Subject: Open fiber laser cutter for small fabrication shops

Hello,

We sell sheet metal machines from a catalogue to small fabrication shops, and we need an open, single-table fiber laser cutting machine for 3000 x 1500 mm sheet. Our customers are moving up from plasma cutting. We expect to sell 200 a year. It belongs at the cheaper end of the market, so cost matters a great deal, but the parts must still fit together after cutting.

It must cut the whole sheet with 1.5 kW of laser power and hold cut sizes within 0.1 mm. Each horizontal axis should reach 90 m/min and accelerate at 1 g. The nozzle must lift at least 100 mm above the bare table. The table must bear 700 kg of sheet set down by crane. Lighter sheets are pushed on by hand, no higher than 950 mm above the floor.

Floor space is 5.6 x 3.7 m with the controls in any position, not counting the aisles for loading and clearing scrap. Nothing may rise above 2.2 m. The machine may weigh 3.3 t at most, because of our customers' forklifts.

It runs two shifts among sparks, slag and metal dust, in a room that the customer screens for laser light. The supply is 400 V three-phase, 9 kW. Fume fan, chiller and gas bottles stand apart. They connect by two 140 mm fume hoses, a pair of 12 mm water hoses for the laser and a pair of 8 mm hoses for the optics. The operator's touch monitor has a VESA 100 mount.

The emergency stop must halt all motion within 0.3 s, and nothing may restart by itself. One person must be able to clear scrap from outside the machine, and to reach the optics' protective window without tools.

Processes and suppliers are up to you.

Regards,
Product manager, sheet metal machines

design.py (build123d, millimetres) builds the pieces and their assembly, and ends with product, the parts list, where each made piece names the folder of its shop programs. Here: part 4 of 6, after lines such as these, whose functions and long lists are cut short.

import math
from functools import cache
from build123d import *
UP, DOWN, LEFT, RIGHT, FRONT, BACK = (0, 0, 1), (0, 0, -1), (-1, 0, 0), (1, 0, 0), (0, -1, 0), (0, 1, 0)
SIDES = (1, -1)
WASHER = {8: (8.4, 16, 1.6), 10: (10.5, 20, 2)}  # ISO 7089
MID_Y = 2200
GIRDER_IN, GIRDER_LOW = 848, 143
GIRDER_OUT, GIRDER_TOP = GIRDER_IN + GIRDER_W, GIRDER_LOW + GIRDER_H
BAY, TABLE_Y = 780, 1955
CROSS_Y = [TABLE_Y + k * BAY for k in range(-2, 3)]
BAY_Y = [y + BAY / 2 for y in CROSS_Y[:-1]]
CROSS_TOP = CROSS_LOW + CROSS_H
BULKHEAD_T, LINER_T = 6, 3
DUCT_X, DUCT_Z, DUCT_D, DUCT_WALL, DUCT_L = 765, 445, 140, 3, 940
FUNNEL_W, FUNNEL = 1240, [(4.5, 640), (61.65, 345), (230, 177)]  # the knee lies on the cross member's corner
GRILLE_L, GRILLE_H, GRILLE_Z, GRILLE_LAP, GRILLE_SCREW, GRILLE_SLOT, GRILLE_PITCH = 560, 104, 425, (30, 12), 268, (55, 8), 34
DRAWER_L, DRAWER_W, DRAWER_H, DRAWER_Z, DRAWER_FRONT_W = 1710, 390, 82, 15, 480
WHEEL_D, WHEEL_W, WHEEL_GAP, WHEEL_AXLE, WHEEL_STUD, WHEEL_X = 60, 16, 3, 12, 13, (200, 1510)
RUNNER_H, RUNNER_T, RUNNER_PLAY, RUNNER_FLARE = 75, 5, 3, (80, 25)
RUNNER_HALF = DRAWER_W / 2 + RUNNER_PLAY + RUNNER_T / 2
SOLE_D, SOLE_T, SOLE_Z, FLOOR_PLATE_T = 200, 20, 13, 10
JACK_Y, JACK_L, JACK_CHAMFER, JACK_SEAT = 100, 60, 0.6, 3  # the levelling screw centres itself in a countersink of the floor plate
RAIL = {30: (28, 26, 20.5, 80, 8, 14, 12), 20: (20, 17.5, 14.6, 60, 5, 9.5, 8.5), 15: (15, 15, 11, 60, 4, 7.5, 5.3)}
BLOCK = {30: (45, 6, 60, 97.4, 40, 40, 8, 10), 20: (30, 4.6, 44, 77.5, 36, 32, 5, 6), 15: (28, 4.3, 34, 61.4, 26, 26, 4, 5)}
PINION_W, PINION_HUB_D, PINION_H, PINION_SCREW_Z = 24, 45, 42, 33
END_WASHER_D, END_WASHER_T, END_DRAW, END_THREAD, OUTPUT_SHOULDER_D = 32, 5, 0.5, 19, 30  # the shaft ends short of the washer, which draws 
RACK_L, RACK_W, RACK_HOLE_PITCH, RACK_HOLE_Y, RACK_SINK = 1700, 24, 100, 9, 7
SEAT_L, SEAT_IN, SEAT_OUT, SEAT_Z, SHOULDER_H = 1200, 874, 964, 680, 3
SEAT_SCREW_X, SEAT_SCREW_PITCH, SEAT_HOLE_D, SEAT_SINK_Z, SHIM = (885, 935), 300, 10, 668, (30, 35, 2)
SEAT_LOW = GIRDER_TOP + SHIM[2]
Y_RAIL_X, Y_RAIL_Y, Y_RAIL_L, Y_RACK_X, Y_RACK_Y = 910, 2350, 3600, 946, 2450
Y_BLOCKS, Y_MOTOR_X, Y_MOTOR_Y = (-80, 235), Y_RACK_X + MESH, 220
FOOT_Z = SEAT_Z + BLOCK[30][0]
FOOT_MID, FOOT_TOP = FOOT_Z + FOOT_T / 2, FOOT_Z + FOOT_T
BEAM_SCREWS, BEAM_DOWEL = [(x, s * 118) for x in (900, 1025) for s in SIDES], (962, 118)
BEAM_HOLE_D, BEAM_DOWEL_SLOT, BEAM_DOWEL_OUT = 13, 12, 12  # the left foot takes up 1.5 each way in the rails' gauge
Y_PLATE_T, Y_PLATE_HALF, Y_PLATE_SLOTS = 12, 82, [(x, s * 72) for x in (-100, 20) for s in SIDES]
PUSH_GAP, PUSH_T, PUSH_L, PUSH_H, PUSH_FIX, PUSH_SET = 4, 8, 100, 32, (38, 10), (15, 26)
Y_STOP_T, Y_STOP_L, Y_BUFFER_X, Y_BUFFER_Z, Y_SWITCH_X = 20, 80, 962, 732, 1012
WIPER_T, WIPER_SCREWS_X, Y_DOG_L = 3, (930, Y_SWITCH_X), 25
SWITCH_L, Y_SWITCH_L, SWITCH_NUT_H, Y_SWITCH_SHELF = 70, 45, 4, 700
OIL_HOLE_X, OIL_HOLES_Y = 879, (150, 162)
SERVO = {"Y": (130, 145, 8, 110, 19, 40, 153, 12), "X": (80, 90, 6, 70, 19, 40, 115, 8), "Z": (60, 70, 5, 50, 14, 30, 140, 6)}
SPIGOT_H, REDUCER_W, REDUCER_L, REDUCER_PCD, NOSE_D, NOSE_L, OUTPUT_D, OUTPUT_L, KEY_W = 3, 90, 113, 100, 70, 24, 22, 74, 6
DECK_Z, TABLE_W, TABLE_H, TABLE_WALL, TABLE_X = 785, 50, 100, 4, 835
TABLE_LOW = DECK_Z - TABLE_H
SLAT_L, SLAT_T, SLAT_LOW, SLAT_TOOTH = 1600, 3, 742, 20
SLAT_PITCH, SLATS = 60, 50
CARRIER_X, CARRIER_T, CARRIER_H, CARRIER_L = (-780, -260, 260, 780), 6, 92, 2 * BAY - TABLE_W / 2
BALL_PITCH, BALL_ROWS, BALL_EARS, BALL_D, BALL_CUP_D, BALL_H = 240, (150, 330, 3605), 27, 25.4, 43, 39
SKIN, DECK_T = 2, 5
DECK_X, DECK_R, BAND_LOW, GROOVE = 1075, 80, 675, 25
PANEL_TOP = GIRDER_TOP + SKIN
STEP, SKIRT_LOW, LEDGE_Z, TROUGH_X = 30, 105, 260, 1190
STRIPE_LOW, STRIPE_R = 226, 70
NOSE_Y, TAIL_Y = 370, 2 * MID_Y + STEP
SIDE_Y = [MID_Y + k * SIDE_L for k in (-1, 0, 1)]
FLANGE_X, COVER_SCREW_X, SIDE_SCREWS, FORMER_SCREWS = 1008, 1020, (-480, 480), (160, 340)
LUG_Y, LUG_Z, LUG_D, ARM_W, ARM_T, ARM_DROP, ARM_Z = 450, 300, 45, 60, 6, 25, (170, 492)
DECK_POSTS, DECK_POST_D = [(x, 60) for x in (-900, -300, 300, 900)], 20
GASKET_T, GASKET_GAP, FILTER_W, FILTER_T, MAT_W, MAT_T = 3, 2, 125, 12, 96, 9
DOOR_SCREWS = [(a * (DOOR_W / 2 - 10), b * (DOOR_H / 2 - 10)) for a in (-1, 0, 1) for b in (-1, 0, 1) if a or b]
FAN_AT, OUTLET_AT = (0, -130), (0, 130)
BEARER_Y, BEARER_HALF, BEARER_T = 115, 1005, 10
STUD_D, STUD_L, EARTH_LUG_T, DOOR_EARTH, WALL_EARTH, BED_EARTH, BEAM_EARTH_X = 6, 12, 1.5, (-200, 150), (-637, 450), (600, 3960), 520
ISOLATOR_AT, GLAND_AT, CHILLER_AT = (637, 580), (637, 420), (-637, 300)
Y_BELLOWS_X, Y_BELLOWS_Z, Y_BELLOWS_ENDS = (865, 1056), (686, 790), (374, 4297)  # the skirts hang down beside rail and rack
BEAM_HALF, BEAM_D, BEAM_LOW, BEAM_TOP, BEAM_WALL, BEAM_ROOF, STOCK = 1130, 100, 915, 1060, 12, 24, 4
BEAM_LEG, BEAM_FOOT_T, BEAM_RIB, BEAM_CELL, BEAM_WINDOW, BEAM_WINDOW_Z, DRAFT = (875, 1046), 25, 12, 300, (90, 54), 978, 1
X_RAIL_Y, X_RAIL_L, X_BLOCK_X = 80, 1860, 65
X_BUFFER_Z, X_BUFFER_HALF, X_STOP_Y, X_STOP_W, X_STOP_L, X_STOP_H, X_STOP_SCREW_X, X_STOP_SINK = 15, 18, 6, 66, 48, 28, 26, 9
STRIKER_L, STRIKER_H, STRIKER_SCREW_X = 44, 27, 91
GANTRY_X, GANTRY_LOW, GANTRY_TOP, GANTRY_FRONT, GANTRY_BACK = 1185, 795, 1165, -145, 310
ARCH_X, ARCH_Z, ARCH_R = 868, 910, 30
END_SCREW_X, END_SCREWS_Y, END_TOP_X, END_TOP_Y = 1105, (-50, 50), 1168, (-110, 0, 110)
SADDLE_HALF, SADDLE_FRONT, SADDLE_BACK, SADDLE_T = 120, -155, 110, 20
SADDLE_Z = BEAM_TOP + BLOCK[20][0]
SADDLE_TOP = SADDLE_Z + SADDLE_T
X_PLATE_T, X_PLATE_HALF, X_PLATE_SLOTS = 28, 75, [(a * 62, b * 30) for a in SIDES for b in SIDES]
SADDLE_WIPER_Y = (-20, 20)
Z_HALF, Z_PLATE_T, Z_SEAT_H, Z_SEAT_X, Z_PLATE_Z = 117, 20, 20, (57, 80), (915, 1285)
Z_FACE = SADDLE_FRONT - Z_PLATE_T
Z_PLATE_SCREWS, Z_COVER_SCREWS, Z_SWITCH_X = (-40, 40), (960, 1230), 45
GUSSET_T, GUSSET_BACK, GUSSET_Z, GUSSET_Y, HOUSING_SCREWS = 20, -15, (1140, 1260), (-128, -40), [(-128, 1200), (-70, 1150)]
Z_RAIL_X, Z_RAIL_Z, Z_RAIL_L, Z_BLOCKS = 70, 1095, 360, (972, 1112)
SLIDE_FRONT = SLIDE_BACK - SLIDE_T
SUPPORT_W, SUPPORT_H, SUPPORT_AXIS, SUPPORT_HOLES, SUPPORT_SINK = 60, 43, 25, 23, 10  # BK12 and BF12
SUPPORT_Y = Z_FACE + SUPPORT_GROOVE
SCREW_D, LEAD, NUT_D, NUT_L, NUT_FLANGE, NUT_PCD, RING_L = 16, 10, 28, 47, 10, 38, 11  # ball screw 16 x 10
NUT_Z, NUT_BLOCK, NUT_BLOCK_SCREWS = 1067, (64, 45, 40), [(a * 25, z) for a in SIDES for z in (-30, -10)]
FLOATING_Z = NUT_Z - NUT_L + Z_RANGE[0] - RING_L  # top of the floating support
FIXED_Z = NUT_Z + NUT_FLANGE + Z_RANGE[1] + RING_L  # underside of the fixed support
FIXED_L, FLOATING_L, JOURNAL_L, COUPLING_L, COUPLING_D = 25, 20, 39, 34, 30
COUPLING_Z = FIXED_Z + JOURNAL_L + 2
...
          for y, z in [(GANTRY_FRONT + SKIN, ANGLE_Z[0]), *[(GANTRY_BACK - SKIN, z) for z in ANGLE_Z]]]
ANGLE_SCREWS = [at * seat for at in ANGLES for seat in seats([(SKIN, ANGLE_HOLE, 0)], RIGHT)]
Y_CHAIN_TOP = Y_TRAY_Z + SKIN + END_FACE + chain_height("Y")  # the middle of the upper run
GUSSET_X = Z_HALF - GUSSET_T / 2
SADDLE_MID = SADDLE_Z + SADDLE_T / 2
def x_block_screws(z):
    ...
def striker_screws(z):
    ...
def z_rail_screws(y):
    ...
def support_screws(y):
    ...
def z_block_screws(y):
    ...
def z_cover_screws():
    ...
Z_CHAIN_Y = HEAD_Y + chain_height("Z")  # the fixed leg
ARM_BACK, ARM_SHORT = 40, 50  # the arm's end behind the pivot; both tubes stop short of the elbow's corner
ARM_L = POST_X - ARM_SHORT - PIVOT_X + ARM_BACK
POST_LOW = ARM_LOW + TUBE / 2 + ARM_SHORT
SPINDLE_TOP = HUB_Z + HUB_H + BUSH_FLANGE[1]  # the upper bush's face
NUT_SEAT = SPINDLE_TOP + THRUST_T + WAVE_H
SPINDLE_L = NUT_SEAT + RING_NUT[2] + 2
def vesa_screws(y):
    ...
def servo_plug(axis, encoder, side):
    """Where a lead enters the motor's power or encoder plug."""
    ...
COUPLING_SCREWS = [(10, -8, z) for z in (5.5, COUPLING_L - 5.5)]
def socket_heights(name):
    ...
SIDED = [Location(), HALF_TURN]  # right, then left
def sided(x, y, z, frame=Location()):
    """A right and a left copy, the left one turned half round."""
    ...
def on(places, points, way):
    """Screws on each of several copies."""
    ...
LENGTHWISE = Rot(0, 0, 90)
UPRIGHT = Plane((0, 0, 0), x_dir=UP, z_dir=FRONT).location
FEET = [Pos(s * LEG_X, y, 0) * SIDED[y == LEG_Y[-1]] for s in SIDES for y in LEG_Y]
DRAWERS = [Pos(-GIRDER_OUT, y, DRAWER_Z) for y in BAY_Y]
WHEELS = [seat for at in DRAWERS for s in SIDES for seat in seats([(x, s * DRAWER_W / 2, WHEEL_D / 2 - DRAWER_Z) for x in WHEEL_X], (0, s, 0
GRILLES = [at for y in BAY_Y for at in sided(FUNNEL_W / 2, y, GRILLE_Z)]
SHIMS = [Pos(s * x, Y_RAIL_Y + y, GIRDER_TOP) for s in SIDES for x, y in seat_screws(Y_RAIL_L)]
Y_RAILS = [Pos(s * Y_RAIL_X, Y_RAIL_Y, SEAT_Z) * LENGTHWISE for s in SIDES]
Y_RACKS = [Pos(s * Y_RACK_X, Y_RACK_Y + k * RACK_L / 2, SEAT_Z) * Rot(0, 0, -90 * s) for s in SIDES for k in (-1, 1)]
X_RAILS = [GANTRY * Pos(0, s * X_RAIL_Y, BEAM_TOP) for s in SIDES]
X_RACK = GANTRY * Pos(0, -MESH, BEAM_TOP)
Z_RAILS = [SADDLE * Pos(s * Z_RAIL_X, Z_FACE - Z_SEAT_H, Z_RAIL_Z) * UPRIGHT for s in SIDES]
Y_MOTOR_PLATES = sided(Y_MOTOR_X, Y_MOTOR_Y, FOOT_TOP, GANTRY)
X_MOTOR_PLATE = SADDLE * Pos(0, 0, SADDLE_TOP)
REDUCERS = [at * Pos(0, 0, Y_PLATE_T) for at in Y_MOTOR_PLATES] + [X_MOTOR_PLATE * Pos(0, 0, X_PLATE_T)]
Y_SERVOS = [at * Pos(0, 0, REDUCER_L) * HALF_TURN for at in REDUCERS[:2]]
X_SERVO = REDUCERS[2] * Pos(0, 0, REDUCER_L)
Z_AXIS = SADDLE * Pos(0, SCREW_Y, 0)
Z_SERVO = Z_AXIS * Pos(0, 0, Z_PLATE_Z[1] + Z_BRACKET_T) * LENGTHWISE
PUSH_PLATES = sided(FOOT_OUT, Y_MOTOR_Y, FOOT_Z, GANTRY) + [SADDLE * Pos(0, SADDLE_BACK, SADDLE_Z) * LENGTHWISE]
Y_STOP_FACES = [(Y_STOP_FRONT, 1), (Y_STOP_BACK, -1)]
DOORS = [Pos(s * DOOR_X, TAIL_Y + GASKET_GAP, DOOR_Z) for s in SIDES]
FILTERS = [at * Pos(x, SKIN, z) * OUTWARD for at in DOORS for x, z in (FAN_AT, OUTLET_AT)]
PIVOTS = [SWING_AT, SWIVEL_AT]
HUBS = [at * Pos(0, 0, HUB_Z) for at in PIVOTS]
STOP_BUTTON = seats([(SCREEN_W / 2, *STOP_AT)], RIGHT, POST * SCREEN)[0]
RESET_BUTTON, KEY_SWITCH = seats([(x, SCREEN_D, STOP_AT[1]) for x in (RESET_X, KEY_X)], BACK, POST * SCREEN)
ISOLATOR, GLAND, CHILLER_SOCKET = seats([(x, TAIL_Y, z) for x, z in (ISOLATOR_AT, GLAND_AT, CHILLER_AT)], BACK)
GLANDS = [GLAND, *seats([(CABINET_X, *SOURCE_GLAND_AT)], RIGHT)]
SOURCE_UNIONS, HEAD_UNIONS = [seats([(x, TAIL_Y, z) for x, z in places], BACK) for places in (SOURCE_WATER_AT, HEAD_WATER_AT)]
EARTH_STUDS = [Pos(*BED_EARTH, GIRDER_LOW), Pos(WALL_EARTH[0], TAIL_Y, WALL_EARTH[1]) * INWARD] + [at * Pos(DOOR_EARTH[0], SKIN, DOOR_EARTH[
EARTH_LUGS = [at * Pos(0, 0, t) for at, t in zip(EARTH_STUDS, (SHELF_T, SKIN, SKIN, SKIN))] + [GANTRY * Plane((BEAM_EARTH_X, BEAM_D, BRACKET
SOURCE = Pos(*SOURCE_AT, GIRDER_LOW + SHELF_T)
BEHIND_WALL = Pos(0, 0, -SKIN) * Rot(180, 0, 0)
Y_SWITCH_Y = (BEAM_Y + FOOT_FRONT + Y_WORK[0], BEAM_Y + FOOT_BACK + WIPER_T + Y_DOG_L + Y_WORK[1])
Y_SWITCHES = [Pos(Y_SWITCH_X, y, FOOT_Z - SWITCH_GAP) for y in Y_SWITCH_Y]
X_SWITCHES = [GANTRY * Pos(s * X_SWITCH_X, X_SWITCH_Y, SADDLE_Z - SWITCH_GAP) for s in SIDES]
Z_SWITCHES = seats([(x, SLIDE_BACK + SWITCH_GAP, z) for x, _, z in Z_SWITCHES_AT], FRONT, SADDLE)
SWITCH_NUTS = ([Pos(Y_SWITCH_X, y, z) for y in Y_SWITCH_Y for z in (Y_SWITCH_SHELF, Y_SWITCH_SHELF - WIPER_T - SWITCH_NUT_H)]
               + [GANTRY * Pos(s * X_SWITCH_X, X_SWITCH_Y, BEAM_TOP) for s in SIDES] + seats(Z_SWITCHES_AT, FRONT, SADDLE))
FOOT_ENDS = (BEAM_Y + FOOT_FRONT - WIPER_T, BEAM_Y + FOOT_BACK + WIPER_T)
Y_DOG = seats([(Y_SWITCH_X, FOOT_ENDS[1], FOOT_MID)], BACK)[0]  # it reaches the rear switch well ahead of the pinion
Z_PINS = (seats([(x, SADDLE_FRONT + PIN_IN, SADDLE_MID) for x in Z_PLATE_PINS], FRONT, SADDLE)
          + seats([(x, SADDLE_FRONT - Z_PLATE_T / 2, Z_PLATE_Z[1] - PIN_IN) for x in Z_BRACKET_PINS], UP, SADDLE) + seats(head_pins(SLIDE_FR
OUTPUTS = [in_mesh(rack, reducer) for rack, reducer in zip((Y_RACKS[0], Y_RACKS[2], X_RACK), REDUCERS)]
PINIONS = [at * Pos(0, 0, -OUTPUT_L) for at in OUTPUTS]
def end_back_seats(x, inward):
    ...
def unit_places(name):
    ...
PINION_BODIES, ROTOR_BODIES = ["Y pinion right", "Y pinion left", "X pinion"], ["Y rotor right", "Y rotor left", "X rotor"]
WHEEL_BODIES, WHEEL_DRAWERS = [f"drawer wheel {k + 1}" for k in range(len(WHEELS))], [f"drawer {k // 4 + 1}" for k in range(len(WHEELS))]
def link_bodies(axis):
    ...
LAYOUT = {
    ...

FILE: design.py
    "Bulkhead": ("frame", [Pos(0, y, CROSS_TOP) for y in CROSS_Y[1:-1]]),
    "Rear bulkhead": ("frame", [Pos(0, CROSS_Y[-1], CROSS_TOP)]),
    "Fume panel": ("frame", [at for y in BAY_Y for at in sided(GIRDER_IN, y, CROSS_TOP)]),
    "Fume grille": ("frame", GRILLES),
    "Grille screw": ("frame", on(GRILLES, [(-LINER_T, s * GRILLE_SCREW, 0) for s in SIDES], LEFT)),
    "Funnel plate": ("frame", [Pos(0, y - s * BAY / 2, CROSS_TOP) * turn for y in BAY_Y for s, turn in zip(SIDES, SIDED)]),
    "Funnel cheek": ("frame", [at for y in BAY_Y for at in sided(FUNNEL_W / 2, y, 0)]),
    "Fume duct": ("frame", [Pos(s * DUCT_X, CROSS_Y[-1] + BULKHEAD_T / 2, DUCT_Z) for s in SIDES]),
    "Leg": ("frame", [at * Pos(0, 0, (GIRDER_LOW + SOLE_Z + SOLE_T) / 2) for at in FEET]),
    "Sole": ("frame", [at * Pos(0, 0, SOLE_Z) for at in FEET]),
    "Floor plate": ("frame", FEET),
    "Levelling screw": ("frame", on(FEET, [(0, JACK_Y, FLOOR_PLATE_T - JACK_SEAT - JACK_CHAMFER + JACK_L)], UP)),
    "Levelling nut": ("frame", on(FEET, [(0, JACK_Y, SOLE_Z + SOLE_T)], UP)),
    "Runner": ("frame", [Pos(0, y + s * RUNNER_HALF, GIRDER_LOW - RUNNER_H / 2) * Rot(90 - 90 * s, 0, 0) for y in BAY_Y for s in SIDES]),
    "Shelf bearer": ("frame", [Pos(0, y - CHANNEL_W / 2, GIRDER_LOW - CHANNEL_H / 2) * Rot(-90, 0, 0) for y in SHELF_BEARERS]),

    "Shelf": ("frame", [Pos(*SOURCE_AT, GIRDER_LOW)]),
    "Source post": ("frame", [SOURCE * Pos((SOURCE_POST_W - SOURCE_D) / 2, s * EAR_HOLES[0] / 2, 0) for s in SIDES]),
    "Rail seat": ("frame", [at for k in (-1, 0, 1) for at in sided(Y_RAIL_X, Y_RAIL_Y + k * SEAT_L, SEAT_LOW)]),
    "Seat shim": ("frame", SHIMS),
    "Seat screw": ("frame", [at * Pos(0, 0, SEAT_SINK_Z - GIRDER_TOP) for at in SHIMS]),
    "Y stop": ("frame", [Pos(side * Y_BUFFER_X, y, GIRDER_TOP) * SIDED[s > 0] for y, s in Y_STOP_FACES for side in SIDES]),
    "Y switch bracket": ("frame", [Pos(Y_SWITCH_X, y, GIRDER_TOP) for y in Y_SWITCH_Y]),
    "Bellows wall": ("frame", [Pos(side * sum(Y_BELLOWS_X) / 2, y - s * WIPER_T / 2, GIRDER_TOP) * turn for y, s, turn in zip(Y_BELLOWS_ENDS, SIDES, SIDED) for side in SIDES]),
    "Cover lug": ("frame", seats([(-GIRDER_OUT, y + s * LUG_Y, LUG_Z) for y in SIDE_Y for s in SIDES], LEFT)),
    "Panel post": ("frame", seats([(x, CABINET_Y + SKIN, z) for x, z in PANEL_SCREWS], BACK)),
    "Trough arm": ("frame", [Pos(GIRDER_OUT, y + s * LUG_Y, z) for y in SIDE_Y for s in SIDES for z in ARM_Z] + [Pos(GIRDER_OUT, Y_TRAY_Y[1] - Y_TRAY_SCREWS, ARM_Z[1])]),
    "Console bracket": ("frame", [HUBS[0] * Pos(0, HUB_FACE, 0)]),
    "Deck bearer": ("frame", [Pos(0, BEARER_Y, 0)]),
    "Table side": ("frame", [Pos(s * TABLE_X, TABLE_Y, DECK_Z - TABLE_H / 2) for s in SIDES]),
    "Table end": ("frame", [Pos(0, y, DECK_Z - TABLE_H / 2) * turn for y, turn in zip(CROSS_Y[::4], SIDED)]),
    "Deck ledge": ("frame", [Pos(0, TABLE_Y, DECK_Z - DECK_T) * turn * Pos(0, -2 * BAY - TABLE_W / 2, 0) * Rot(180, 0, 0) for turn in SIDED]),
    "Slat carrier": ("frame", [Pos(x, TABLE_Y, TABLE_LOW) * turn for turn in SIDED for x in CARRIER_X]),
    "Slat": ("frame", [Pos(0, TABLE_Y + (k - (SLATS - 1) / 2) * SLAT_PITCH, SLAT_LOW) for k in range(SLATS)]),
    "Drawer pan": ([f"drawer {k + 1}" for k in range(len(BAY_Y))], DRAWERS),
    "Drawer side": ([f"drawer {k + 1}" for k in range(len(BAY_Y)) for _ in SIDES], [at * Pos(0, s * (DRAWER_W - SKIN) / 2, 0) for at in DRAWERS for s in SIDES]),
    "Drawer front": ([f"drawer {k + 1}" for k in range(len(BAY_Y))], DRAWERS),
    "Drawer wheel": (WHEEL_BODIES, [at * Pos(0, 0, WHEEL_GAP) for at in WHEELS]),
    "Drawer wheel stud": (WHEEL_DRAWERS, WHEELS),
    "Drawer wheel nut": (WHEEL_DRAWERS, [at * BEHIND_WALL for at in WHEELS]),
    "Front deck": ("frame", [Location()]),
    "Rear deck": ("frame", [Location()]),
    "Deck band": ("frame", [Location(), TAIL]),
    "Band soffit": ("frame", [Location(), TAIL]),
    "Groove strip": ("frame", [Location(), TAIL]),
    "Deck post": ("frame", [end * Pos(x, y, PANEL_TOP) for end in (Location(), TAIL) for x, y in DECK_POSTS]),
    "Nose top": ("frame", [Location()]),
    "Front panel": ("frame", [Location()]),
    "Front skirt": ("frame", [Location()]),
    "Front ledge": ("frame", [Location()]),
    "Front riser": ("frame", [Location()]),
    "Nose bottom": ("frame", [Location()]),
    "Tail top": ("frame", [Location()]),
    "Tail bottom": ("frame", [Location()]),
    "Rear wall left": ("frame", [Location()]),
    "Rear wall right": ("frame", [Location()]),
    "Cabinet wall": ("frame", [Location()]),
    "Cabinet floor": ("frame", [Location()]),
    "Cable entry": ("frame", [Pos(CABINET_X, TRUNK_Y, z) for z in (TRUNK_Z, SPUR_Z)]),
    "Front stripe": ("frame", [Location()]),
    "Step plate": ("frame", [Pos(-DECK_X - STEP + SKIN, 2 * MID_Y - NOSE_Y, LEDGE_Z - 10)]),
    "Side band": ("frame", [at for y in SIDE_Y for at in sided(0, y, 0)]),
    "Side panel": ("frame", [Pos(0, y, 0) for y in SIDE_Y]),
    "Side stripe": ("frame", [Pos(-DECK_X - STEP, y, STRIPE_LOW) for y in SIDE_Y]),
    "Trough liner": ("frame", [Pos(0, y, 0) for y in SIDE_Y]),
    "Trough panel": ("frame", [Pos(0, y, 0) for y in SIDE_Y]),
    "Y chain tray": ("frame", [Pos(0, y, 0) for y in Y_TRAY_Y]),
    "Y tray stand": ("frame", [Pos(Y_CHAIN_X, y + s * Y_TRAY_SCREWS, ARM_TOP) for y in Y_TRAY_Y for s in SIDES]),
    "Service panel": ("frame", DOORS),
    "Door gasket": ("frame", [at * Pos(0, -GASKET_GAP, 0) for at in DOORS]),
    "Deck hatch": ("frame", HATCHES),
    "Hatch screw": ("frame", on(HATCHES, hatch_screws(DECK_T), UP)),
    "Side band screw": ("frame", seats([(s * COVER_SCREW_X, y + d, PANEL_TOP + SKIN) for s in SIDES for y in SIDE_Y for d in SIDE_SCREWS], UP)),
    "Side panel screw": ("frame", seats([(-DECK_X, y + s * LUG_Y, LUG_Z) for y in SIDE_Y for s in SIDES], LEFT) + seats([(TROUGH_X, y + s * LUG_Y, z) for y in SIDE_Y for s in SIDES for z in ARM_Z], RIGHT)),
    "Y tray screw": ("frame", seats([(Y_CHAIN_X, y + s * Y_TRAY_SCREWS, ARM_TOP + Y_STAND_T) for y in Y_TRAY_Y for s in SIDES], UP)),
    "End cap screw": ("frame", on([Location(), TAIL], former_screws(), UP)),
    "Deck screw": ("frame", seats(deck_screws(False) + deck_screws(True), UP)),
    "Service panel nut": ("frame", on(DOORS, [(u, -GASKET_GAP - SKIN, v) for u, v in DOOR_SCREWS], FRONT)),
    "Service panel screw": ("frame", on(DOORS, [(u, SKIN, v) for u, v in DOOR_SCREWS], BACK)),
    "Ball unit": ("frame", ball_places(BALL_ROWS)),
    "Ball unit screw": ("frame", seats([(x, y, z + SKIN) for x, y, z in ball_screws(BALL_ROWS)], UP)),
    "Y rail": ("frame", Y_RAILS),
    "Y rail block": ("gantry", [GANTRY * Pos(s * Y_RAIL_X, y, SEAT_Z) * LENGTHWISE for s in SIDES for y in Y_BLOCKS]),
    "Y rail screw": ("frame", on(Y_RAILS, [(x, 0, RAIL[30][1] - RAIL[30][6]) for x in row(Y_RAIL_L, RAIL[30][3])], UP)),
    "Rack": (["frame"] * 4 + ["gantry"], Y_RACKS + [X_RACK]),
    "Y rack screw": ("frame", on(Y_RACKS, [(x, RACK_HOLE_Y, RACK_W - RACK_SINK) for x in row(RACK_L, RACK_HOLE_PITCH)], UP)),
    "Y limit switch": ("frame", Y_SWITCHES),
    "Y buffer": ("frame", [seats([(side * Y_BUFFER_X, y, Y_BUFFER_Z)], (0, s, 0))[0] for y, s in Y_STOP_FACES for side in SIDES]),
    "Limit switch": (["gantry", "gantry", "saddle"], X_SWITCHES + Z_SWITCHES[:1]),
    "Z low limit switch": ("saddle", Z_SWITCHES[1:]),
    "Limit switch nut": (["frame"] * 4 + ["gantry"] * 2 + ["saddle"] * 2, SWITCH_NUTS),
    "Foot plate right": ("gantry", [GANTRY]),
    "Foot plate left": ("gantry", [GANTRY]),
    "Y block screw": ("gantry", seats([(s * x, y, z) for s in SIDES for x, y, z in y_block_screws(FOOT_TOP - 8.6)], UP, GANTRY)),
    "Beam dowel": ("gantry", [GANTRY * Pos(s * BEAM_DOWEL[0], BEAM_DOWEL[1], FOOT_TOP - BEAM_DOWEL_OUT) for s in SIDES]),
    "Crossbeam": ("gantry", [GANTRY]),
    "Beam washer": ("gantry", seats(beam_screws(FOOT_TOP + BEAM_FOOT_T), UP, GANTRY)),
    "Beam screw": ("gantry", seats(beam_screws(FOOT_TOP + BEAM_FOOT_T + WASHER[10][2]), UP, GANTRY)),
    "Y motor plate": ("gantry", Y_MOTOR_PLATES),
    "Y motor plate washer": ("gantry", on(Y_MOTOR_PLATES, [(u, v, Y_PLATE_T) for u, v in Y_PLATE_SLOTS], UP)),
    "Y motor plate screw": ("gantry", on(Y_MOTOR_PLATES, [(u, v, Y_PLATE_T + WASHER[8][2]) for u, v in Y_PLATE_SLOTS], UP)),
    "Push plate": (["gantry", "gantry", "saddle"], PUSH_PLATES),
    "Push plate screw": (["gantry"] * 4 + ["saddle"] * 2, on(PUSH_PLATES, [(PUSH_T, s * PUSH_FIX[0], PUSH_FIX[1]) for s in SIDES], RIGHT)),
    "Mesh set screw, thread lock": (["gantry"] * 4 + ["saddle"] * 2, on(PUSH_PLATES, [(PUSH_T, s * PUSH_SET[0], PUSH_SET[1]) for s in SIDES], RIGHT)),
    "Y reducer": ("gantry", REDUCERS[:2]),
    "Y reducer output": (PINION_BODIES[:2], OUTPUTS[:2]),
    "Y reducer input": (ROTOR_BODIES[:2], [at * Pos(0, 0, -REDUCER_L) for at in Y_SERVOS]),
    "Y servo": ("gantry", Y_SERVOS),
    "Y servo rotor": (ROTOR_BODIES[:2], Y_SERVOS),
    "Y servo screw": ("gantry", on(Y_SERVOS, circle_of(SERVO["Y"][1], SERVO["Y"][7]), UP)),
    "X reducer": ("saddle", REDUCERS[2:]),
    "X reducer output": (PINION_BODIES[2:], OUTPUTS[2:]),
    "X reducer input": (ROTOR_BODIES[2:], [at * Pos(0, 0, -REDUCER_L) for at in [X_SERVO]]),
    "X servo": ("saddle", [X_SERVO]),
    "X servo rotor": (ROTOR_BODIES[2:], [X_SERVO]),
    "X servo screw": ("saddle", on([X_SERVO], circle_of(SERVO["X"][1], SERVO["X"][7]), UP)),
    "Reducer screw": (["gantry"] * 8 + ["saddle"] * 4, on(REDUCERS, circle_of(REDUCER_PCD, -5.5), DOWN)),
    "Pinion": (PINION_BODIES, PINIONS),
    "Pinion set screw, thread lock": (PINION_BODIES, on(PINIONS, [(OUTPUT_D / 2 + 2.5 + 8, 0, PINION_SCREW_Z)], RIGHT)),
    "Pinion end washer": (PINION_BODIES, on(PINIONS, [(0, 0, END_WASHER_T)], DOWN)),
    "Pinion end screw, thread lock": (PINION_BODIES, on(PINIONS, [(0, 0, 0)], DOWN)),
    "Y bellows plate": ("gantry", [at for y, s in zip(FOOT_ENDS, SIDES) for at in sided(0, y + s * WIPER_T / 2, 0)]),
    "Y bellows plate screw, thread lock": ("gantry", [seat for y, s in zip(FOOT_ENDS, SIDES) for seat in seats([(side * x, y, FOOT_MID) for side in SIDES for x in WIPER_SCREWS_X if s > 0 or side * x != Y_SWITCH_X], (0, -s, 0))]),
    "Y dog": ("gantry", [Y_DOG]),
    "Y dog screw, thread lock": ("gantry", [Y_DOG * Pos(0, 0, Y_DOG_L)]),
    "X rail": ("gantry", X_RAILS),
    "X rail block": ("saddle", [SADDLE * Pos(a * X_BLOCK_X, b * X_RAIL_Y, BEAM_TOP) for b in SIDES for a in SIDES]),
    "X rail screw": ("gantry", seats(x_rail_screws(BEAM_TOP + RAIL[20][1] - RAIL[20][6]), UP, GANTRY)),
    "X rack screw": ("gantry", on([X_RACK], [(x, RACK_HOLE_Y, RACK_W - RACK_SINK) for x in row(RACK_L, RACK_HOLE_PITCH)], UP)),
    "X stop": ("gantry", [GANTRY * at for at in X_STOPS]),
    "X stop screw": ("gantry", seats(x_stop_screws(X_STOP_H - X_STOP_SINK), UP, GANTRY)),
    "X buffer": ("gantry", on([GANTRY * at for at in X_STOPS], [(0, s * X_BUFFER_HALF, X_BUFFER_Z) for s in SIDES], LEFT)),
    "Fascia": ("gantry", [GANTRY]),
    "Arch liner": ("gantry", [GANTRY]),
    "Liner screw, thread lock": ("gantry", seats([(x, LINER_SCREW_Y, ARCH_Z) for x in X_BRACKETS], DOWN, GANTRY)),
    "End back right": ("gantry", [GANTRY]),
    "End back left": ("gantry", [GANTRY]),
    "End cover right": ("gantry", [GANTRY]),
    "End cover left": ("gantry", [GANTRY]),
    "Fascia trim": ("gantry", [GANTRY]),
    "End bracket": ("gantry", sided(0, 0, 0, GANTRY)),
    "End bracket screw, thread lock": ("gantry", seats(end_screws(BEAM_TOP + WIPER_T), UP, GANTRY)),
    "End bracket nut": ("gantry", seats([(s * END_TOP_X, y, GANTRY_TOP - SKIN - WIPER_T) for s in SIDES for y in END_TOP_Y], DOWN, GANTRY)),
    "End back nut": ("gantry", end_back_seats(ARCH_X + 2 * SKIN, False)),
    "End back screw, thread lock": ("gantry", end_back_seats(ARCH_X, True)),
    "Cover angle": ("gantry", [GANTRY * at for at in ANGLES]),
    "Edge guard": ("gantry", [GANTRY]),
    "End cover screw, thread lock": ("gantry", seats([(s * END_TOP_X, y, GANTRY_TOP) for s in SIDES for y in END_TOP_Y], UP, GANTRY) + [GANTRY * at for at in ANGLE_SCREWS]),
    "Y chain bracket": ("gantry", [GANTRY]),
    "Tray bracket": ("gantry", [GANTRY * Pos(x, 0, 0) for x in X_BRACKETS]),
    "Tray bracket screw, thread lock": ("gantry", seats([(x + d, BEAM_D + BRACKET_T, BRACKET_SCREW_Z) for x in X_BRACKETS for d in BRACKET_SCREWS], BACK, GANTRY)),
    "X chain tray": ("gantry", [GANTRY * Pos(x, 0, 0) for x in X_TRAY_X]),
    "X tray screw, thread lock": ("gantry", seats([(x + d, X_TRAY_SCREW_Y, X_TRAY_Z + SKIN) for x in X_BRACKETS for d in BRACKET_SCREWS], UP, GANTRY)),
    "Oil distributor": ("gantry", [GANTRY * Pos(OIL_X, BEAM_D, BRACKET_SCREW_Z)]),
    "Oil distributor screw": ("gantry", seats([(x, y + 8, z) for x, y, z in OIL_SCREWS], BACK, GANTRY)),
    "Saddle": ("saddle", [SADDLE]),
    "X block screw": ("saddle", seats(x_block_screws(SADDLE_TOP - 5.3), UP, SADDLE)),
    "X striker": ("saddle", [SADDLE * Pos(0, X_STOP_Y, SADDLE_Z) * turn for turn in SIDED]),
    "X striker screw, thread lock": ("saddle", seats(striker_screws(SADDLE_Z - STRIKER_H + X_STOP_SINK), DOWN, SADDLE)),
    "Gusset": ("saddle", [SADDLE * Pos(s * GUSSET_X, 0, 0) for s in SIDES]),
    "Gusset foot screw": ("saddle", seats([(s * GUSSET_X, y, SADDLE_Z + 7) for s in SIDES for y in GUSSET_Y], DOWN, SADDLE)),
    "X motor plate": ("saddle", [X_MOTOR_PLATE]),
    "X motor plate washer": ("saddle", seats([(x, y, X_PLATE_T) for x, y in X_PLATE_SLOTS], UP, X_MOTOR_PLATE)),
    "X motor plate screw": ("saddle", seats([(x, y, X_PLATE_T + WASHER[8][2]) for x, y in X_PLATE_SLOTS], UP, X_MOTOR_PLATE)),
    "X bellows plate": ("saddle", sided(SADDLE_HALF + WIPER_T / 2, 0, 0, SADDLE)),
    "X bellows plate screw, thread lock": ("saddle", [seat for s in SIDES for seat in seats([(s * (SADDLE_HALF + WIPER_T), y, SADDLE_MID) for y in SADDLE_WIPER_Y], (s, 0, 0), SADDLE)]),
    "Saddle guard": ("saddle", [SADDLE]),
    "Saddle guard screw, thread lock": ("saddle", seats([(x, SADDLE_BACK + SKIN, SADDLE_MID) for x in GUARD_SCREWS], BACK, SADDLE)),
    "X chain arm": ("saddle", [SADDLE]),
    "X chain arm screw, thread lock": ("saddle", seats([(x, y, X_PLATE_T + ARM_T) for x, y in X_ARM_SCREWS], UP, X_MOTOR_PLATE)),
    "Z plate": ("saddle", [SADDLE]),
    "Z plate screw": ("saddle", seats([(x, Z_FACE + 9, SADDLE_MID) for x in Z_PLATE_SCREWS], FRONT, SADDLE)),
    "Z dowel": (["saddle"] * 4 + ["slide"] * 2, Z_PINS),
    "Gusset screw": ("saddle", seats([(s * GUSSET_X, Z_FACE + 7, z) for s in SIDES for z in GUSSET_Z], FRONT, SADDLE)),
    "Z rail": ("saddle", Z_RAILS),
    "Z rail block": ("slide", [SADDLE * Pos(s * Z_RAIL_X, Z_FACE - Z_SEAT_H, z) * UPRIGHT for s in SIDES for z in Z_BLOCKS]),
    "Z rail screw": ("saddle", seats(z_rail_screws(Z_FACE - Z_SEAT_H - RAIL[15][1] + RAIL[15][6]), FRONT, SADDLE)),
    "Ball screw": ("Z screw", [Z_AXIS]),
    "Ball nut": ("slide", [Z_AXIS * Pos(0, 0, NUT_Z)]),
    "Nut block": ("slide", [Z_AXIS * Pos(0, 0, NUT_Z)]),
    "Ball nut screw": ("slide", seats(circle_of(NUT_PCD, NUT_Z + NUT_FLANGE), UP, Z_AXIS)),
    "Z buffer": ("saddle", [Z_AXIS * Pos(0, 0, z) for z in (FLOATING_Z, FIXED_Z - RING_L)]),
    "Fixed support": ("saddle", [Z_AXIS * Pos(0, 0, FIXED_Z)]),
    "Fixed support bearing": ("Z screw", [Z_AXIS * Pos(0, 0, FIXED_Z)]),
    "Floating support": ("saddle", [Z_AXIS * Pos(0, 0, FLOATING_Z - FLOATING_L)]),
    "Floating support bearing": ("Z screw", [Z_AXIS * Pos(0, 0, FLOATING_Z - FLOATING_L)]),
    "Bearing lock nut": ("Z screw", [Z_AXIS * Pos(0, 0, FIXED_Z + FIXED_L + 1)]),
    "Support screw": ("saddle", seats(support_screws(SUPPORT_Y - SUPPORT_H + SUPPORT_SINK), FRONT, SADDLE)),
    "Coupling": ("Z screw", [Z_AXIS * Pos(0, 0, COUPLING_Z)]),
    "Coupling screw": ("Z screw", seats([(x, y + 4, COUPLING_Z + z) for x, y, z in COUPLING_SCREWS], FRONT, Z_AXIS)),
    "Z motor bracket": ("saddle", [Z_AXIS * Pos(0, 0, Z_PLATE_Z[1])]),
    "Z bracket screw": ("saddle", seats([(x, SADDLE_FRONT - Z_PLATE_T / 2, Z_PLATE_Z[1] + Z_BRACKET_T) for x in Z_BRACKET_SCREWS], UP, SADDLE)),
    "Z servo": ("saddle", [Z_SERVO]),
    "Z servo rotor": ("Z screw", [Z_SERVO]),
    "Z servo screw": ("saddle", seats(circle_of(SERVO["Z"][1], SERVO["Z"][7]), UP, Z_SERVO)),
    "Z slide": ("slide", [SADDLE]),
    "Z block screw": ("slide", seats(z_block_screws(SLIDE_FRONT + 7.3), FRONT, SADDLE)),
    "Nut block screw": ("slide", seats([(x, SLIDE_FRONT + 6, NUT_Z + z) for x, z in NUT_BLOCK_SCREWS], FRONT, SADDLE)),
    "Cutting head": ("slide", [SADDLE * HEAD]),
    "Focus lens": ("focus", [SADDLE * HEAD * Pos(0, 0, LENS_Z)]),
    "Head lock ring": ("slide", [SADDLE * HEAD]),
    "Ceramic ring": ("slide", [SADDLE * HEAD * Pos(0, 0, 11)]),
    "Nozzle": ("slide", [SADDLE * HEAD]),
    "Head screw": ("slide", seats([(x, HEAD_BACK - 5.5, z) for x, z in HEAD_HOLES], FRONT, SADDLE * HEAD)),
    "Chain mast": ("slide", [SADDLE]),
    "Chain shield": ("slide", [SADDLE]),
    "Mast screw, thread lock": ("slide", seats([(x, SLIDE_FRONT - MAST_T, MAST_Z) for x in MAST_SCREWS], FRONT, SADDLE)),
    "Z cover": ("saddle", [SADDLE]),
    "Z cover lid": ("saddle", [SADDLE]),
    "Z cover thumb screw": ("saddle", [seat for s, points in z_cover_screws() for seat in seats(points, (s, 0, 0), SADDLE)]),
    "Housing side right": ("saddle", [SADDLE * Pos(Z_HALF + SKIN / 2, 0, 0)]),
    "Housing side left": ("saddle", [SADDLE * Pos(-Z_HALF - SKIN / 2, 0, 0)]),
    "Housing back": ("saddle", [SADDLE]),
    "Z chain post": ("saddle", [SADDLE]),
    "Z post screw, thread lock": ("saddle", seats([(x, SADDLE_FRONT + MAST_T, Z_POST_Z) for x in Z_POST_SCREWS], BACK, SADDLE)),
    "Housing rear screw, thread lock": ("saddle", seats([(0, HOUSING_BACK, HOUSING_REAR_Z)], BACK, SADDLE)),
    "Housing screw, thread lock": ("saddle", [seat for s in SIDES for seat in seats([(s * (Z_HALF + SKIN), y, z) for y, z in HOUSING_SCREWS], (s, 0, 0), SADDLE)]),
    "Console arm": ("console arm", [Pos(PIVOT_X - ARM_BACK + ARM_L / 2, POST_Y, ARM_LOW + TUBE / 2)]),
    "Console post": ("console arm", [POST * Pos(0, 0, (POST_LOW + POST_TOP) / 2)]),
    "Tube cap": ("console arm", [Plane((PIVOT_X - ARM_BACK, POST_Y, ARM_LOW + TUBE / 2), x_dir=BACK, z_dir=LEFT).location, POST * Pos(0, 0, POST_TOP)]),
    "Elbow cheek": ("console arm", [POST * Pos(0, y, 0) for y in (TUBE / 2, -TUBE / 2 - ELBOW_T)]),
    "Elbow back": ("console arm", [POST]),
    "Elbow throat": ("console arm", [POST]),
    "Pivot spindle": ("console arm", PIVOTS),
    "Swing stop pin": ("console arm", [at * Pos(0, s * STOP_R, HUB_Z + STOP_GROOVE[1] - 1 - DOWEL_L) for at in PIVOTS for s in SIDES]),
    "Pivot hub": (["frame", "console"], HUBS),
    "Pivot bush": (["frame"] * 2 + ["console"] * 2, [at * end for at in HUBS for end in (Rot(180, 0, 0), Pos(0, 0, HUB_H))]),
    "Pivot thrust washer": ("console arm", [at * Pos(0, 0, SPINDLE_TOP) for at in PIVOTS]),
    "Pivot wave washer": ("console arm", [at * Pos(0, 0, SPINDLE_TOP + THRUST_T) for at in PIVOTS]),
    "Spindle grommet": ("console arm", [at * Pos(0, 0, SPINDLE_L) for at in PIVOTS]),
    "Pivot lock nut": ("console arm", [at * Pos(0, 0, NUT_SEAT) for at in PIVOTS]),
    "Swing hub screw": ("frame", on(HUBS[:1], [(x, HUB_FACE + CONSOLE_BRACKET_T, z) for x, z in HUB_SCREWS], BACK)),
    "Screen stand": ("console", [POST]),
    "Stand screw, thread lock": ("console", on(HUBS[1:], [(x, HUB_FACE + STAND_T, z) for x, z in HUB_SCREWS], BACK)),
    "Keyboard tray": ("console", [POST * TRAY]),
    "Tray rim": ("console", [POST * TRAY * Pos(0, TRAY_D, 0)]),
    "Keyboard tray screw": ("console", seats([(x, y, 0) for x, y in TRAY_SCREWS], UP, POST * TRAY)),
    "Screen case": ("console", [POST * SCREEN]),
    "Screen": ("console", [POST * SCREEN]),
    "Screen screw": ("console", seats(vesa_screws(SCREEN_D + STAND_T), BACK, POST * SCREEN)),
    "Screen grommet": ("console", seats([(0, SCREEN_D + STAND_T, VESA_Z)], BACK, POST * SCREEN)),
    "Stop button": ("console", [STOP_BUTTON]),
    "Reset button": ("console", [RESET_BUTTON]),
    "Key switch": ("console", [KEY_SWITCH]),
    "Chiller socket": ("frame", [CHILLER_SOCKET]),
    "Panel nut": (["console"] * 3 + ["frame"], [at * BEHIND_WALL for at in (STOP_BUTTON, RESET_BUTTON, KEY_SWITCH, CHILLER_SOCKET)]),
    "Mounting panel": ("frame", [Location()]),
    "Control panel": ("frame", [Location()]),
    "Mounting panel screw": ("frame", seats([(x, PANEL_Y + PANEL_T, z) for x, z in PANEL_SCREWS], BACK)),
    "Y servo drive": ("frame", unit_places("Y servo drive")),
    "X servo drive": ("frame", unit_places("X servo drive")),
    "Z servo drive": ("frame", unit_places("Z servo drive")),
    "Contactor": ("frame", unit_places("Contactor")),
    "Circuit breaker": ("frame", unit_places("Circuit breaker")),
    "Source breaker": ("frame", unit_places("Source breaker")),
    "Drive breaker": ("frame", unit_places("Drive breaker")),
    "Supply breaker": ("frame", unit_places("Supply breaker")),
    "Safety relay": ("frame", unit_places("Safety relay")),
    "Power supply": ("frame", unit_places("Power supply")),
    "Fuse block": ("frame", unit_places("Fuse block")),
    "Industrial PC": ("frame", unit_places("Industrial PC")),
    "Height controller": ("frame", unit_places("Height controller")),
    "Gas valve block": ("frame", [Pos(WALL_UNITS["Gas valve block"][0], TAIL_Y, WALL_UNITS["Gas valve block"][1])]),
    "Oil pump": ("frame", [Pos(WALL_UNITS["Oil pump"][0], TAIL_Y, WALL_UNITS["Oil pump"][1])]),
    "Wall unit screw": ("frame", seats([point for name in WALL_UNITS for point in wall_unit_screws(name, TAIL_Y + SKIN)], BACK)),
    "Wall unit nut": ("frame", seats([point for name in WALL_UNITS for point in wall_unit_screws(name, TAIL_Y - SKIN)], FRONT)),
    "Earth bar": ("frame", unit_places("Earth bar")),
    "Unit screw, nylon patch": ("frame", seats([(x, y + SKIN, z) for name in UNITS for x, y, z in unit_screws(name)], BACK)),
    "Board standoff": ("frame", seats([(u, v, -STANDOFF_H) for u, v in BOARD_HOLES], UP, BOARD)),
    "Terminal board": ("frame", [BOARD]),
    "Board screw": ("frame", seats([(u, v, BOARD_T) for u, v in BOARD_HOLES], UP, BOARD)),
    "Earth stud": ("frame", EARTH_STUDS),
    "Earth lug": (["frame"] * 4 + ["gantry"], EARTH_LUGS),
    "Earth nut": ("frame", [at * Pos(0, 0, EARTH_LUG_T) for at in EARTH_LUGS[:4]]),
    "Earth screw, thread lock": ("gantry", [EARTH_LUGS[4] * Pos(0, 0, EARTH_LUG_T)]),
    "Laser source": ("frame", [SOURCE]),
    "Source screw, thread lock": ("frame", seats([(-SOURCE_D / 2 - EAR_T, s * EAR_HOLES[0] / 2, z) for s in SIDES for z in EAR_Z], LEFT, SOURCE)),
    "Fan": ("frame", on(DOORS, [(FAN_AT[0], 0, FAN_AT[1])], FRONT)),
    "Fan screw": ("frame", on(DOORS, fan_screws(SKIN + FILTER_T), BACK)),

    "Fan nut": ("frame", on(DOORS, fan_screws(-25) + fan_screws(0, OUTLET_AT), FRONT)),
    "Filter cover": ("frame", FILTERS),
    "Filter mat": ("frame", FILTERS),
    "Outlet screw": ("frame", on(DOORS, fan_screws(SKIN + FILTER_T, OUTLET_AT), BACK)),
    "Main switch handle": ("frame", [ISOLATOR]),
    "Main switch": ("frame", [ISOLATOR * Pos(0, 0, -SKIN)]),
    "Mains gland": ("frame", GLANDS),
    "Mains gland nut": ("frame", [at * BEHIND_WALL for at in GLANDS]),
    "Bulkhead union": ("frame", SOURCE_UNIONS),
    "Head water union": ("frame", HEAD_UNIONS),
    "Bulkhead union nut": ("frame", [at * BEHIND_WALL for at in SOURCE_UNIONS + HEAD_UNIONS]),
}
ON_BODY, AT = ({name: entry[k] for name, entry in LAYOUT.items()} for k in (0, 1))

# ---------------------------------------------------------------- cables and hoses

def swept(body, corners, radius, frame=Location(), across=None):
    """Stations along a line with rounded corners: the body, and a place whose x runs along the line."""
    points = [Vector(p) for p in corners]
    points = points[:1] + [b for a, b in zip(points, points[1:]) if (b - a).length > 1]
    ways = [(b - a).normalized() for a, b in zip(points, points[1:])]
    across = Vector(across) if across else Plane((0, 0, 0), z_dir=ways[0]).x_dir
    station = lambda point, way: (body, frame * Plane(point, x_dir=way, z_dir=way.cross(across)).location)
    stations = [station(points[0], ways[0])]
    for corner, a, b in zip(points[1:], ways, ways[1:]):
        angle = a.get_angle(b)
        if angle > 0.1:
            reach = max(1.5, radius * math.tan(math.radians(angle / 2)))
            stations.append(station(corner - a * reach, a))
            across = across.rotate(Axis((0, 0, 0), a.cross(b)), angle)
            stations.append(station(corner + b * reach, b))
    stations.append(station(points[-1], ways[-1]))
    return stations[:1] + [b for a, b in zip(stations, stations[1:]) if (b[1].position - a[1].position).length > 2]


def in_lane(stations, lane):
    return [(body, at * Pos(0, *lane)) for body, at in stations]


def through_chain(axis, fixed, moving):
    links = [(body, at * Pos(LINK / 2, 0, 0)) for body, at in zip(link_bodies(axis), pivots(axis))]
    grip = RELIEF_X + RELIEF_L / 2
    return [(fixed, CHAIN_START[axis] * Pos(-grip, 0, 0)), *links, (moving, pivots(axis)[-1] * Pos(grip, 0, 0))]


def cable(d, finish, stations):
    heading = lambda at: (at * Pos(1, 0, 0)).position - at.position
    return {"d": d, "finish": finish, "through": [[body, [round(v, 2) for v in at.position], [round(v, 4) for v in heading(at)]] for body, at in stations]}


def socket(name, k, copy=0, side=0):
    """The face of a panel unit's socket, counted from below."""
    (x, z), depth = UNITS[name][0][copy], UNITS[name][3]
    return [(x + 7 * side, PANEL_Y + PANEL_T + depth + SOCKET_H, z + socket_heights(name)[k])]


def terminal(name):
    """Out of the mouth of one of the board's terminals."""
    u, v = BOARD_TERMINALS[name]
    return moved(BOARD, [(u, v + math.copysign(out, v), BOARD_T + 4) for out in (4, 42)])


def port(name):
    return moved(SOURCE, [(SOURCE_D / 2 + SOURCE_PORT_L, SOURCE_PORTS[name], SOURCE_PORT_Z)])[0]


UNIT_FACE = PANEL_Y + PANEL_T + max(unit[3] for unit in UNITS.values()) + SOCKET_H  # the aisle for the leads begins here


def from_panel(start, y, x, z):
    """Out of a socket to the aisle at y, and along it to (x, z)."""
    return [*start, (start[-1][0], y, start[-1][2]), (x, y, z)]


def jumper(a, b, d=5, finish="grey rubber"):
    """A lead between two sockets in the cabinet."""
    return cable(d, finish, swept("frame", [*from_panel(a, UNIT_FACE + 4.5 * d, b[-1][0], b[-1][2]), *b[::-1]], 3.3 * d))


# The shared ways, each with its chain. The fiber's least radius is 100: it takes the middle lane as far as the X tray,
# and from there the lane on the outside of the turn on the saddle, so that it is laid at 110 or more
TRUNK_X, SADDLE_LANE_X, FIBER_LANE = 950, 85, (-27, 0)
Y_LOW_RUN, X_LOW_RUN = CHAIN_START["Y"].position.Z, CHAIN_START["X"].position.Z
X_TOP_RUN, TURN_Y = X_LOW_RUN + chain_height("X"), Y_TRAY_Y[0] - Y_TRAY_L / 2 - 170
BED_WAY = swept("frame", [(TRUNK_X, TRUNK_Y, TRUNK_Z), (Y_CHAIN_X, TRUNK_Y, TRUNK_Z), (Y_CHAIN_X, TURN_Y, TRUNK_Z), (Y_CHAIN_X, TURN_Y, Y_LOW_RUN), (Y_CHAIN_X, TURN_Y + 300, Y_LOW_RUN)],
                148, across=FRONT) + through_chain("Y", "frame", "gantry")
GANTRY_RISE = swept("gantry", [(Y_CHAIN_X, GANTRY_BACK + 2, Y_CHAIN_TOP), (Y_CHAIN_X, 195, Y_CHAIN_TOP), (1060, 205, 1135), (940, 205, 1135)], 115, GANTRY, LEFT)[1:]
TRAY_WAY = swept("gantry", [(640, X_CHAIN_Y, X_LOW_RUN), (100, X_CHAIN_Y, X_LOW_RUN)], 0, GANTRY, FRONT) + through_chain("X", "gantry", "saddle")
X_GRIP = (SADDLE.inverse() * TRAY_WAY[-1][1]).position.X
TURN_END = X_CHAIN_Y - (SADDLE_LANE_X - X_GRIP)  # a quarter turn from the X chain's grip
SADDLE_TURN = swept("saddle", [(X_GRIP, X_CHAIN_Y, X_TOP_RUN), (SADDLE_LANE_X, X_CHAIN_Y, X_TOP_RUN), (SADDLE_LANE_X, TURN_END, X_TOP_RUN)], SADDLE_LANE_X - X_GRIP, SADDLE, FRONT)[1:]


def entry_lane(x, lane, z=TRUNK_Z):
    """A point on the line through one hole of a cable entry."""
    return x, TRUNK_Y - lane[0], z - lane[1]


def way_out(start, lane, z=TRUNK_Z):
    """From a socket to the front of a hole in a cable entry."""
    x, y, level = entry_lane(CABINET_X - 60, lane, z)
    return from_panel(start, y, x, level)


def feeder(corners, lane, radius=28):
    """Into a lane at the start of the way along the bed, and on through the Y chain."""
    return swept("frame", [*corners, entry_lane(TRUNK_X, lane)], radius)[:-1] + in_lane(BED_WAY, lane)


def from_socket(start, lane):
    return feeder(way_out(start, lane), lane)


def spur(start, lane, x, corners, d):
    """Out through the upper cable entry as far as x, to something on the bed."""
    return swept("frame", [*way_out(start, lane, SPUR_Z), entry_lane(x, lane, SPUR_Z), *corners], 3.2 * d)


def to_saddle(lead, lane, last_lane):
    return lead + in_lane(GANTRY_RISE, lane) + in_lane(TRAY_WAY + SADDLE_TURN, last_lane)


def to_head(lead, lane, end, last_lane=None, by=()):
    (x, y, z), (u, _) = end, last_lane or lane
    drop = [station for p, q, r in by for station in swept("slide", [(p, q, r), (p, q, r - 10)], 0, SADDLE * HEAD)[:1]]
    climb = [(SADDLE_LANE_X - u, TURN_END, X_TOP_RUN), (SADDLE_LANE_X - u, -50, X_TOP_RUN), (-u, Z_CHAIN_Y, Z_CHAIN_Z - 90), (-u, Z_CHAIN_Y, Z_CHAIN_Z)]
    return (to_saddle(lead, lane, (u, 0)) + swept("saddle", climb, 130, SADDLE)[1:-2] + in_lane(through_chain("Z", "saddle", "slide"), (u, 0))
            + drop + swept("slide", [(x, y, max(z + 20, FIBER_PLUG_TOP - 25)), (x, y, z)], 0, SADDLE * HEAD))


def off_y_chain(lane, y):
    """Out of the Y chain's moving end, and forward to an aisle behind the beam."""
    return [(Y_CHAIN_X - lane[0], v, Y_CHAIN_TOP - lane[1]) for v in (GANTRY_BACK - 40, y)]


def to_y_servo(side, encoder):
    lane, aisle = (side * (27 - 9 * encoder), -9), BEAM_D + 20 + 6 * side + 14 * encoder
    x, y, z = moved(GANTRY.inverse() * Y_SERVOS[side < 0], [servo_plug("Y", encoder, side)])[0]
    corners = off_y_chain(lane, aisle) + [(x, aisle, min(z, 1000)), (x, y - 30, z), (x, y, z)]
    return cable(8 - 2 * encoder, "black rubber", from_socket(socket("Y servo drive", encoder, side < 0), lane) + swept("gantry", corners, 26, GANTRY))


def to_saddle_part(start, lane, corners, d):
    return cable(d, "black rubber", to_saddle(from_socket(start, lane), lane, lane) + swept("saddle", corners, 3.2 * d, SADDLE))


def to_x_servo(encoder):
    x, y, z = moved(SADDLE.inverse() * X_SERVO, [servo_plug("X", encoder, 1)])[0]
    return to_saddle_part(socket("X servo drive", encoder), (18 - 9 * encoder, 9), [(x, y + 12, z), (x, y, z)], 7 - encoder)


def to_z_servo(encoder, start, lane, d=6, lower=0):
    x, y, z = moved(SADDLE.inverse() * Z_SERVO * Pos(0, 0, -lower), [servo_plug("Z", encoder, -1)])[0]
    return to_saddle_part(start, lane, [(SADDLE_LANE_X - lane[0], -90, z), (SADDLE_LANE_X - lane[0], y, z), (x, y, z)], d)


def to_z_switch(k):
    x, y, z = moved(SADDLE.inverse() * Z_SWITCHES[k], [(0, 0, -SWITCH_L)])[0]
    corners = [(70, 40, 1250), (70, -90, z + 20 * k), (x, -90, z), (x, y, z)]
    return to_saddle_part(terminal("Z low" if k else "Z top"), (27, 0) if k else (-27, 9), corners, 4)


def to_x_switch(side):
    x, y, z = moved(GANTRY.inverse() * X_SWITCHES[side < 0], [(0, 0, -SWITCH_L)])[0]
    lane, window, aisle = (9 * side, -9), side * sum(BEAM_LEG) / 2, BEAM_D + 14
    corners = off_y_chain(lane, aisle) + [(window, aisle, BEAM_WINDOW_Z), (window, y, BEAM_WINDOW_Z), (x, y, BEAM_WINDOW_Z), (x, y, z)]
    return cable(4, "grey rubber", from_socket(terminal("X right" if side > 0 else "X left"), lane) + swept("gantry", corners, 13, GANTRY))


def to_y_switch(k):
    x, y, z = moved(Y_SWITCHES[k], [(0, 0, -Y_SWITCH_L)])[0]
    lane, back, low, under = (18 - 9 * k, -9), 4283 - 8 * k, GIRDER_TOP + 7 + 6 * k, GIRDER_TOP + 13
    corners = [(860, TRUNK_Y - lane[0], 560), (780, back, 600), (780, back, low)]
    corners += [(x, back, low)] if k else [(FLANGE_X - 4, back, low), (FLANGE_X - 4, y + 70, low), (x, y + 30, under)]
    return cable(4, "grey rubber", spur(terminal("Y back" if k else "Y front"), lane, 860, corners + [(x, y, under), (x, y, z)], 4))


def to_console(start, side, d, ending):
    lane, y = (27, 9 * side), POST_Y + 5 * side
    z, top, low = SPUR_Z - lane[1], SWING_AT.position.Z + SPINDLE_L, ARM_LOW + TUBE / 2
    bed = spur(start, lane, 1070, [(1070, 560, z), (PIVOT_X, y, z), (PIVOT_X, y, top + 30)], d)
    arm = [(PIVOT_X, y, top - 60), (PIVOT_X, y, low - 10), (POST_X, y, low - 10), (POST_X, y, SWIVEL_Z + SPINDLE_L - 60)]
    way = [(POST_X, y, SWIVEL_Z + SPINDLE_L + 20), (POST_X, y, SWIVEL_Z + SPINDLE_L + 45)] + moved(POST * SCREEN, [(7 * side, 115, VESA_Z - 45), (7 * side, 115, VESA_Z)] + ending)
    return cable(d, "black rubber", bed + swept("console arm", arm, 3.2 * d) + swept("console", way, 3.1 * d))


def console_leads():
    """The stop button's lead runs on to the key switch and the reset button."""
    tail, y, z = (SCREEN_W / 2 - 30, *STOP_AT), SCREEN_D - PANEL_PART_L + 5, STOP_AT[1]
    links = [[tail, (60, STOP_AT[0], z), (0, y, z), (KEY_X + 8, y, z)], [(KEY_X - 8, y, z), (RESET_X + 8, y, z)]]
    return [to_console(socket("Industrial PC", 5), -1, 7, [(-7, 30, VESA_Z)]),
            to_console(socket("Safety relay", 3), 1, 5, [(7, 29, VESA_Z), (70, 29, VESA_Z - 140), (70, 29, 70), (70, *STOP_AT), tail]),
            *[cable(4, "black rubber", swept("console", corners, 30, POST * SCREEN)) for corners in links]]


def into_source(name, x, z):
    """Along the right of the source at (x, z), and into one of its ports."""
    end = port(name)
    return [(x, end[1], z), (end[0] + 100, *end[1:]), end]


def source_leads():
    (y, z), x = SOURCE_GLAND_AT, 790
    power = from_panel(socket("Source breaker", 0), y, CABINET_X - 90, z) + [(x, y, z), *into_source("power", x, z)]
    return [cable(14, "black rubber", swept("frame", power, 45)),
            *[cable(d, "grey rubber", spur(start, lane, out, into_source("control", out, SPUR_Z), d))
              for start, lane, out, d in ((socket("Industrial PC", 2), (18, 0), 750, 7), (socket("Safety relay", 2), (9, 0), 762, 5))]]


def water(k):
    """In or out: one circuit for the source, and one for the head."""
    (sx, y, sz), (hx, _, hz) = [moved(unions[k], [(0, 0, -18)])[0] for unions in (SOURCE_UNIONS, HEAD_UNIONS)]
    lane, aisle, x = (9 - 18 * k, 0), y - 46 - 20 * k, 812 + 20 * k
    source = swept("frame", [(sx, y, sz), (sx, aisle, sz), (x, aisle, sz), *into_source("water out" if k else "water in", x, sz)], 38)
    head = feeder([(hx, y, hz), (hx, TRUNK_Y - lane[0], hz), entry_lane(hx + 70, lane)], lane)
    return [cable(12, "blue rubber", source), cable(8, "blue rubber", to_head(head, lane, HEAD_PORTS[1] if k else QBH_PORTS[1]))]


def head_water_link():
    """From the fiber's plug on to the head."""
    (x0, y0, z0), (x1, y1, z1) = QBH_PORTS[0], HEAD_PORTS[0]
    return cable(8, "blue rubber", swept("slide", [(x0, y0, z0), (x0, y0, z0 + 40), (66, -32, z0 + 40), (66, -32, z0 - 50), (x1, y1, z1 + 40), (x1, y1, z1)], 26, SADDLE * HEAD))


def gas_lines():
    """The hose to the head, and the leads of both valves and the regulator."""
    (hose, plug), lane = stubs("Gas valve block", TAIL_Y - STUB_L), (-18, 0)
    down = [hose, (hose[0], TRUNK_Y - lane[0], hose[2]), entry_lane(hose[0], lane)]
    to_plug = lambda start, u: spur(start, (u, 9), plug[0], [(plug[0], TRUNK_Y - u, plug[2]), plug], 5)
    return [cable(8, "blue rubber", to_head(feeder(down, lane), lane, HEAD_PORTS[2])),
            *[cable(5, "grey rubber", to_plug(start, u)) for start, u in ((terminal("oxygen"), 0), (terminal("nitrogen"), -9), (socket("Industrial PC", 0, 0, 1), -18))]]


def to_oil_pump(end, z):
    """Between cabinet and source, over the source and under the left duct."""
    x, y, top = end
    return [(720, CABINET_Y - 20, z), (-720, CABINET_Y - 20, z), (-720, y - 50, z), (x, y - 50, z), (x, y - 50, top), end]


def oil_lines():
    """From the pump to the distributor, and through the foot plates to the four Y blocks; racks and the X and Z blocks are greased by hand."""
    x, y, z = OIL_X, BEAM_D + 20, BRACKET_SCREW_Z
    (outlet, plug), lane, low, nipple = stubs("Oil pump", TAIL_Y - STUB_L), (0, -9), Y_CHAIN_TOP + 9, FOOT_Z - 9
    rear = feeder(to_oil_pump(outlet, SPUR_Z + 20)[::-1] + [(720, TRUNK_Y - 80, TRUNK_Z + 35), (800, TRUNK_Y, TRUNK_Z + 35), entry_lane(860, lane)], lane)
    feed = swept("gantry", off_y_chain(lane, y + 25) + [(x, y + 25, low), (x, y, low + 25), (x, y, z - 10)], 13, GANTRY)
    lines = [swept("gantry", [(x + s * 18, y, z - 4 * way), (x + s * 90, y, z - 4 * way), (x + s * 120, y, low - 20 - 3 * way), (s * OIL_HOLE_X, y, low - 20 - 3 * way), (s * OIL_HOLE_X, hole, FOOT_TOP + 90),
                              (s * OIL_HOLE_X, hole, nipple), (s * Y_RAIL_X, hole, nipple), (s * Y_RAIL_X, block_y + way * BLOCK[30][3] / 2, nipple)], 12, GANTRY)
             for s in SIDES for way, hole, block_y in zip(SIDES, OIL_HOLES_Y, Y_BLOCKS)]
    return [cable(4, "clear", stations) for stations in [rear + feed, *lines]] + [cable(5, "grey rubber", spur(socket("Fuse block", 2), (27, 0), 720, to_oil_pump(plug, SPUR_Z), 5))]


def earth_wires():
    """From the earth bar: to the incoming cable, the drives, and the lugs on bed, cabinet, both service panels and the crossbeam."""
    bed, wall, *doors, beam = [moved(at, [(70, 0, 45), (50, 0, 3.5), (24, 0, 3.5)]) for at in EARTH_LUGS]
    beam, lane, (x, z) = moved(GANTRY.inverse(), beam), (27, 9), GLAND_AT
    inside = [jumper(socket("Earth bar", k, 0, s), end, 5, "green rubber") for k, s, end in
              ((1, 0, [(x, TAIL_Y + 20, z - 3)]), (2, 0, wall[::-1]), (3, 1, doors[0][::-1]), (3, -1, doors[1][::-1]), (5, 0, socket("Z servo drive", 2, 0, -1)))]
    gantry = off_y_chain(lane, BEAM_D + 50) + [(BEAM_EARTH_X + 60, BEAM_D + 50, Y_CHAIN_TOP - 9), *beam]
    return inside + [cable(5, "green rubber", spur(socket("Earth bar", 0), (0, 0), 735, [(735, bed[0][1], SPUR_Z), *bed], 5)),
                     cable(5, "green rubber", from_socket(socket("Earth bar", 4), lane) + swept("gantry", gantry, 16, GANTRY))]
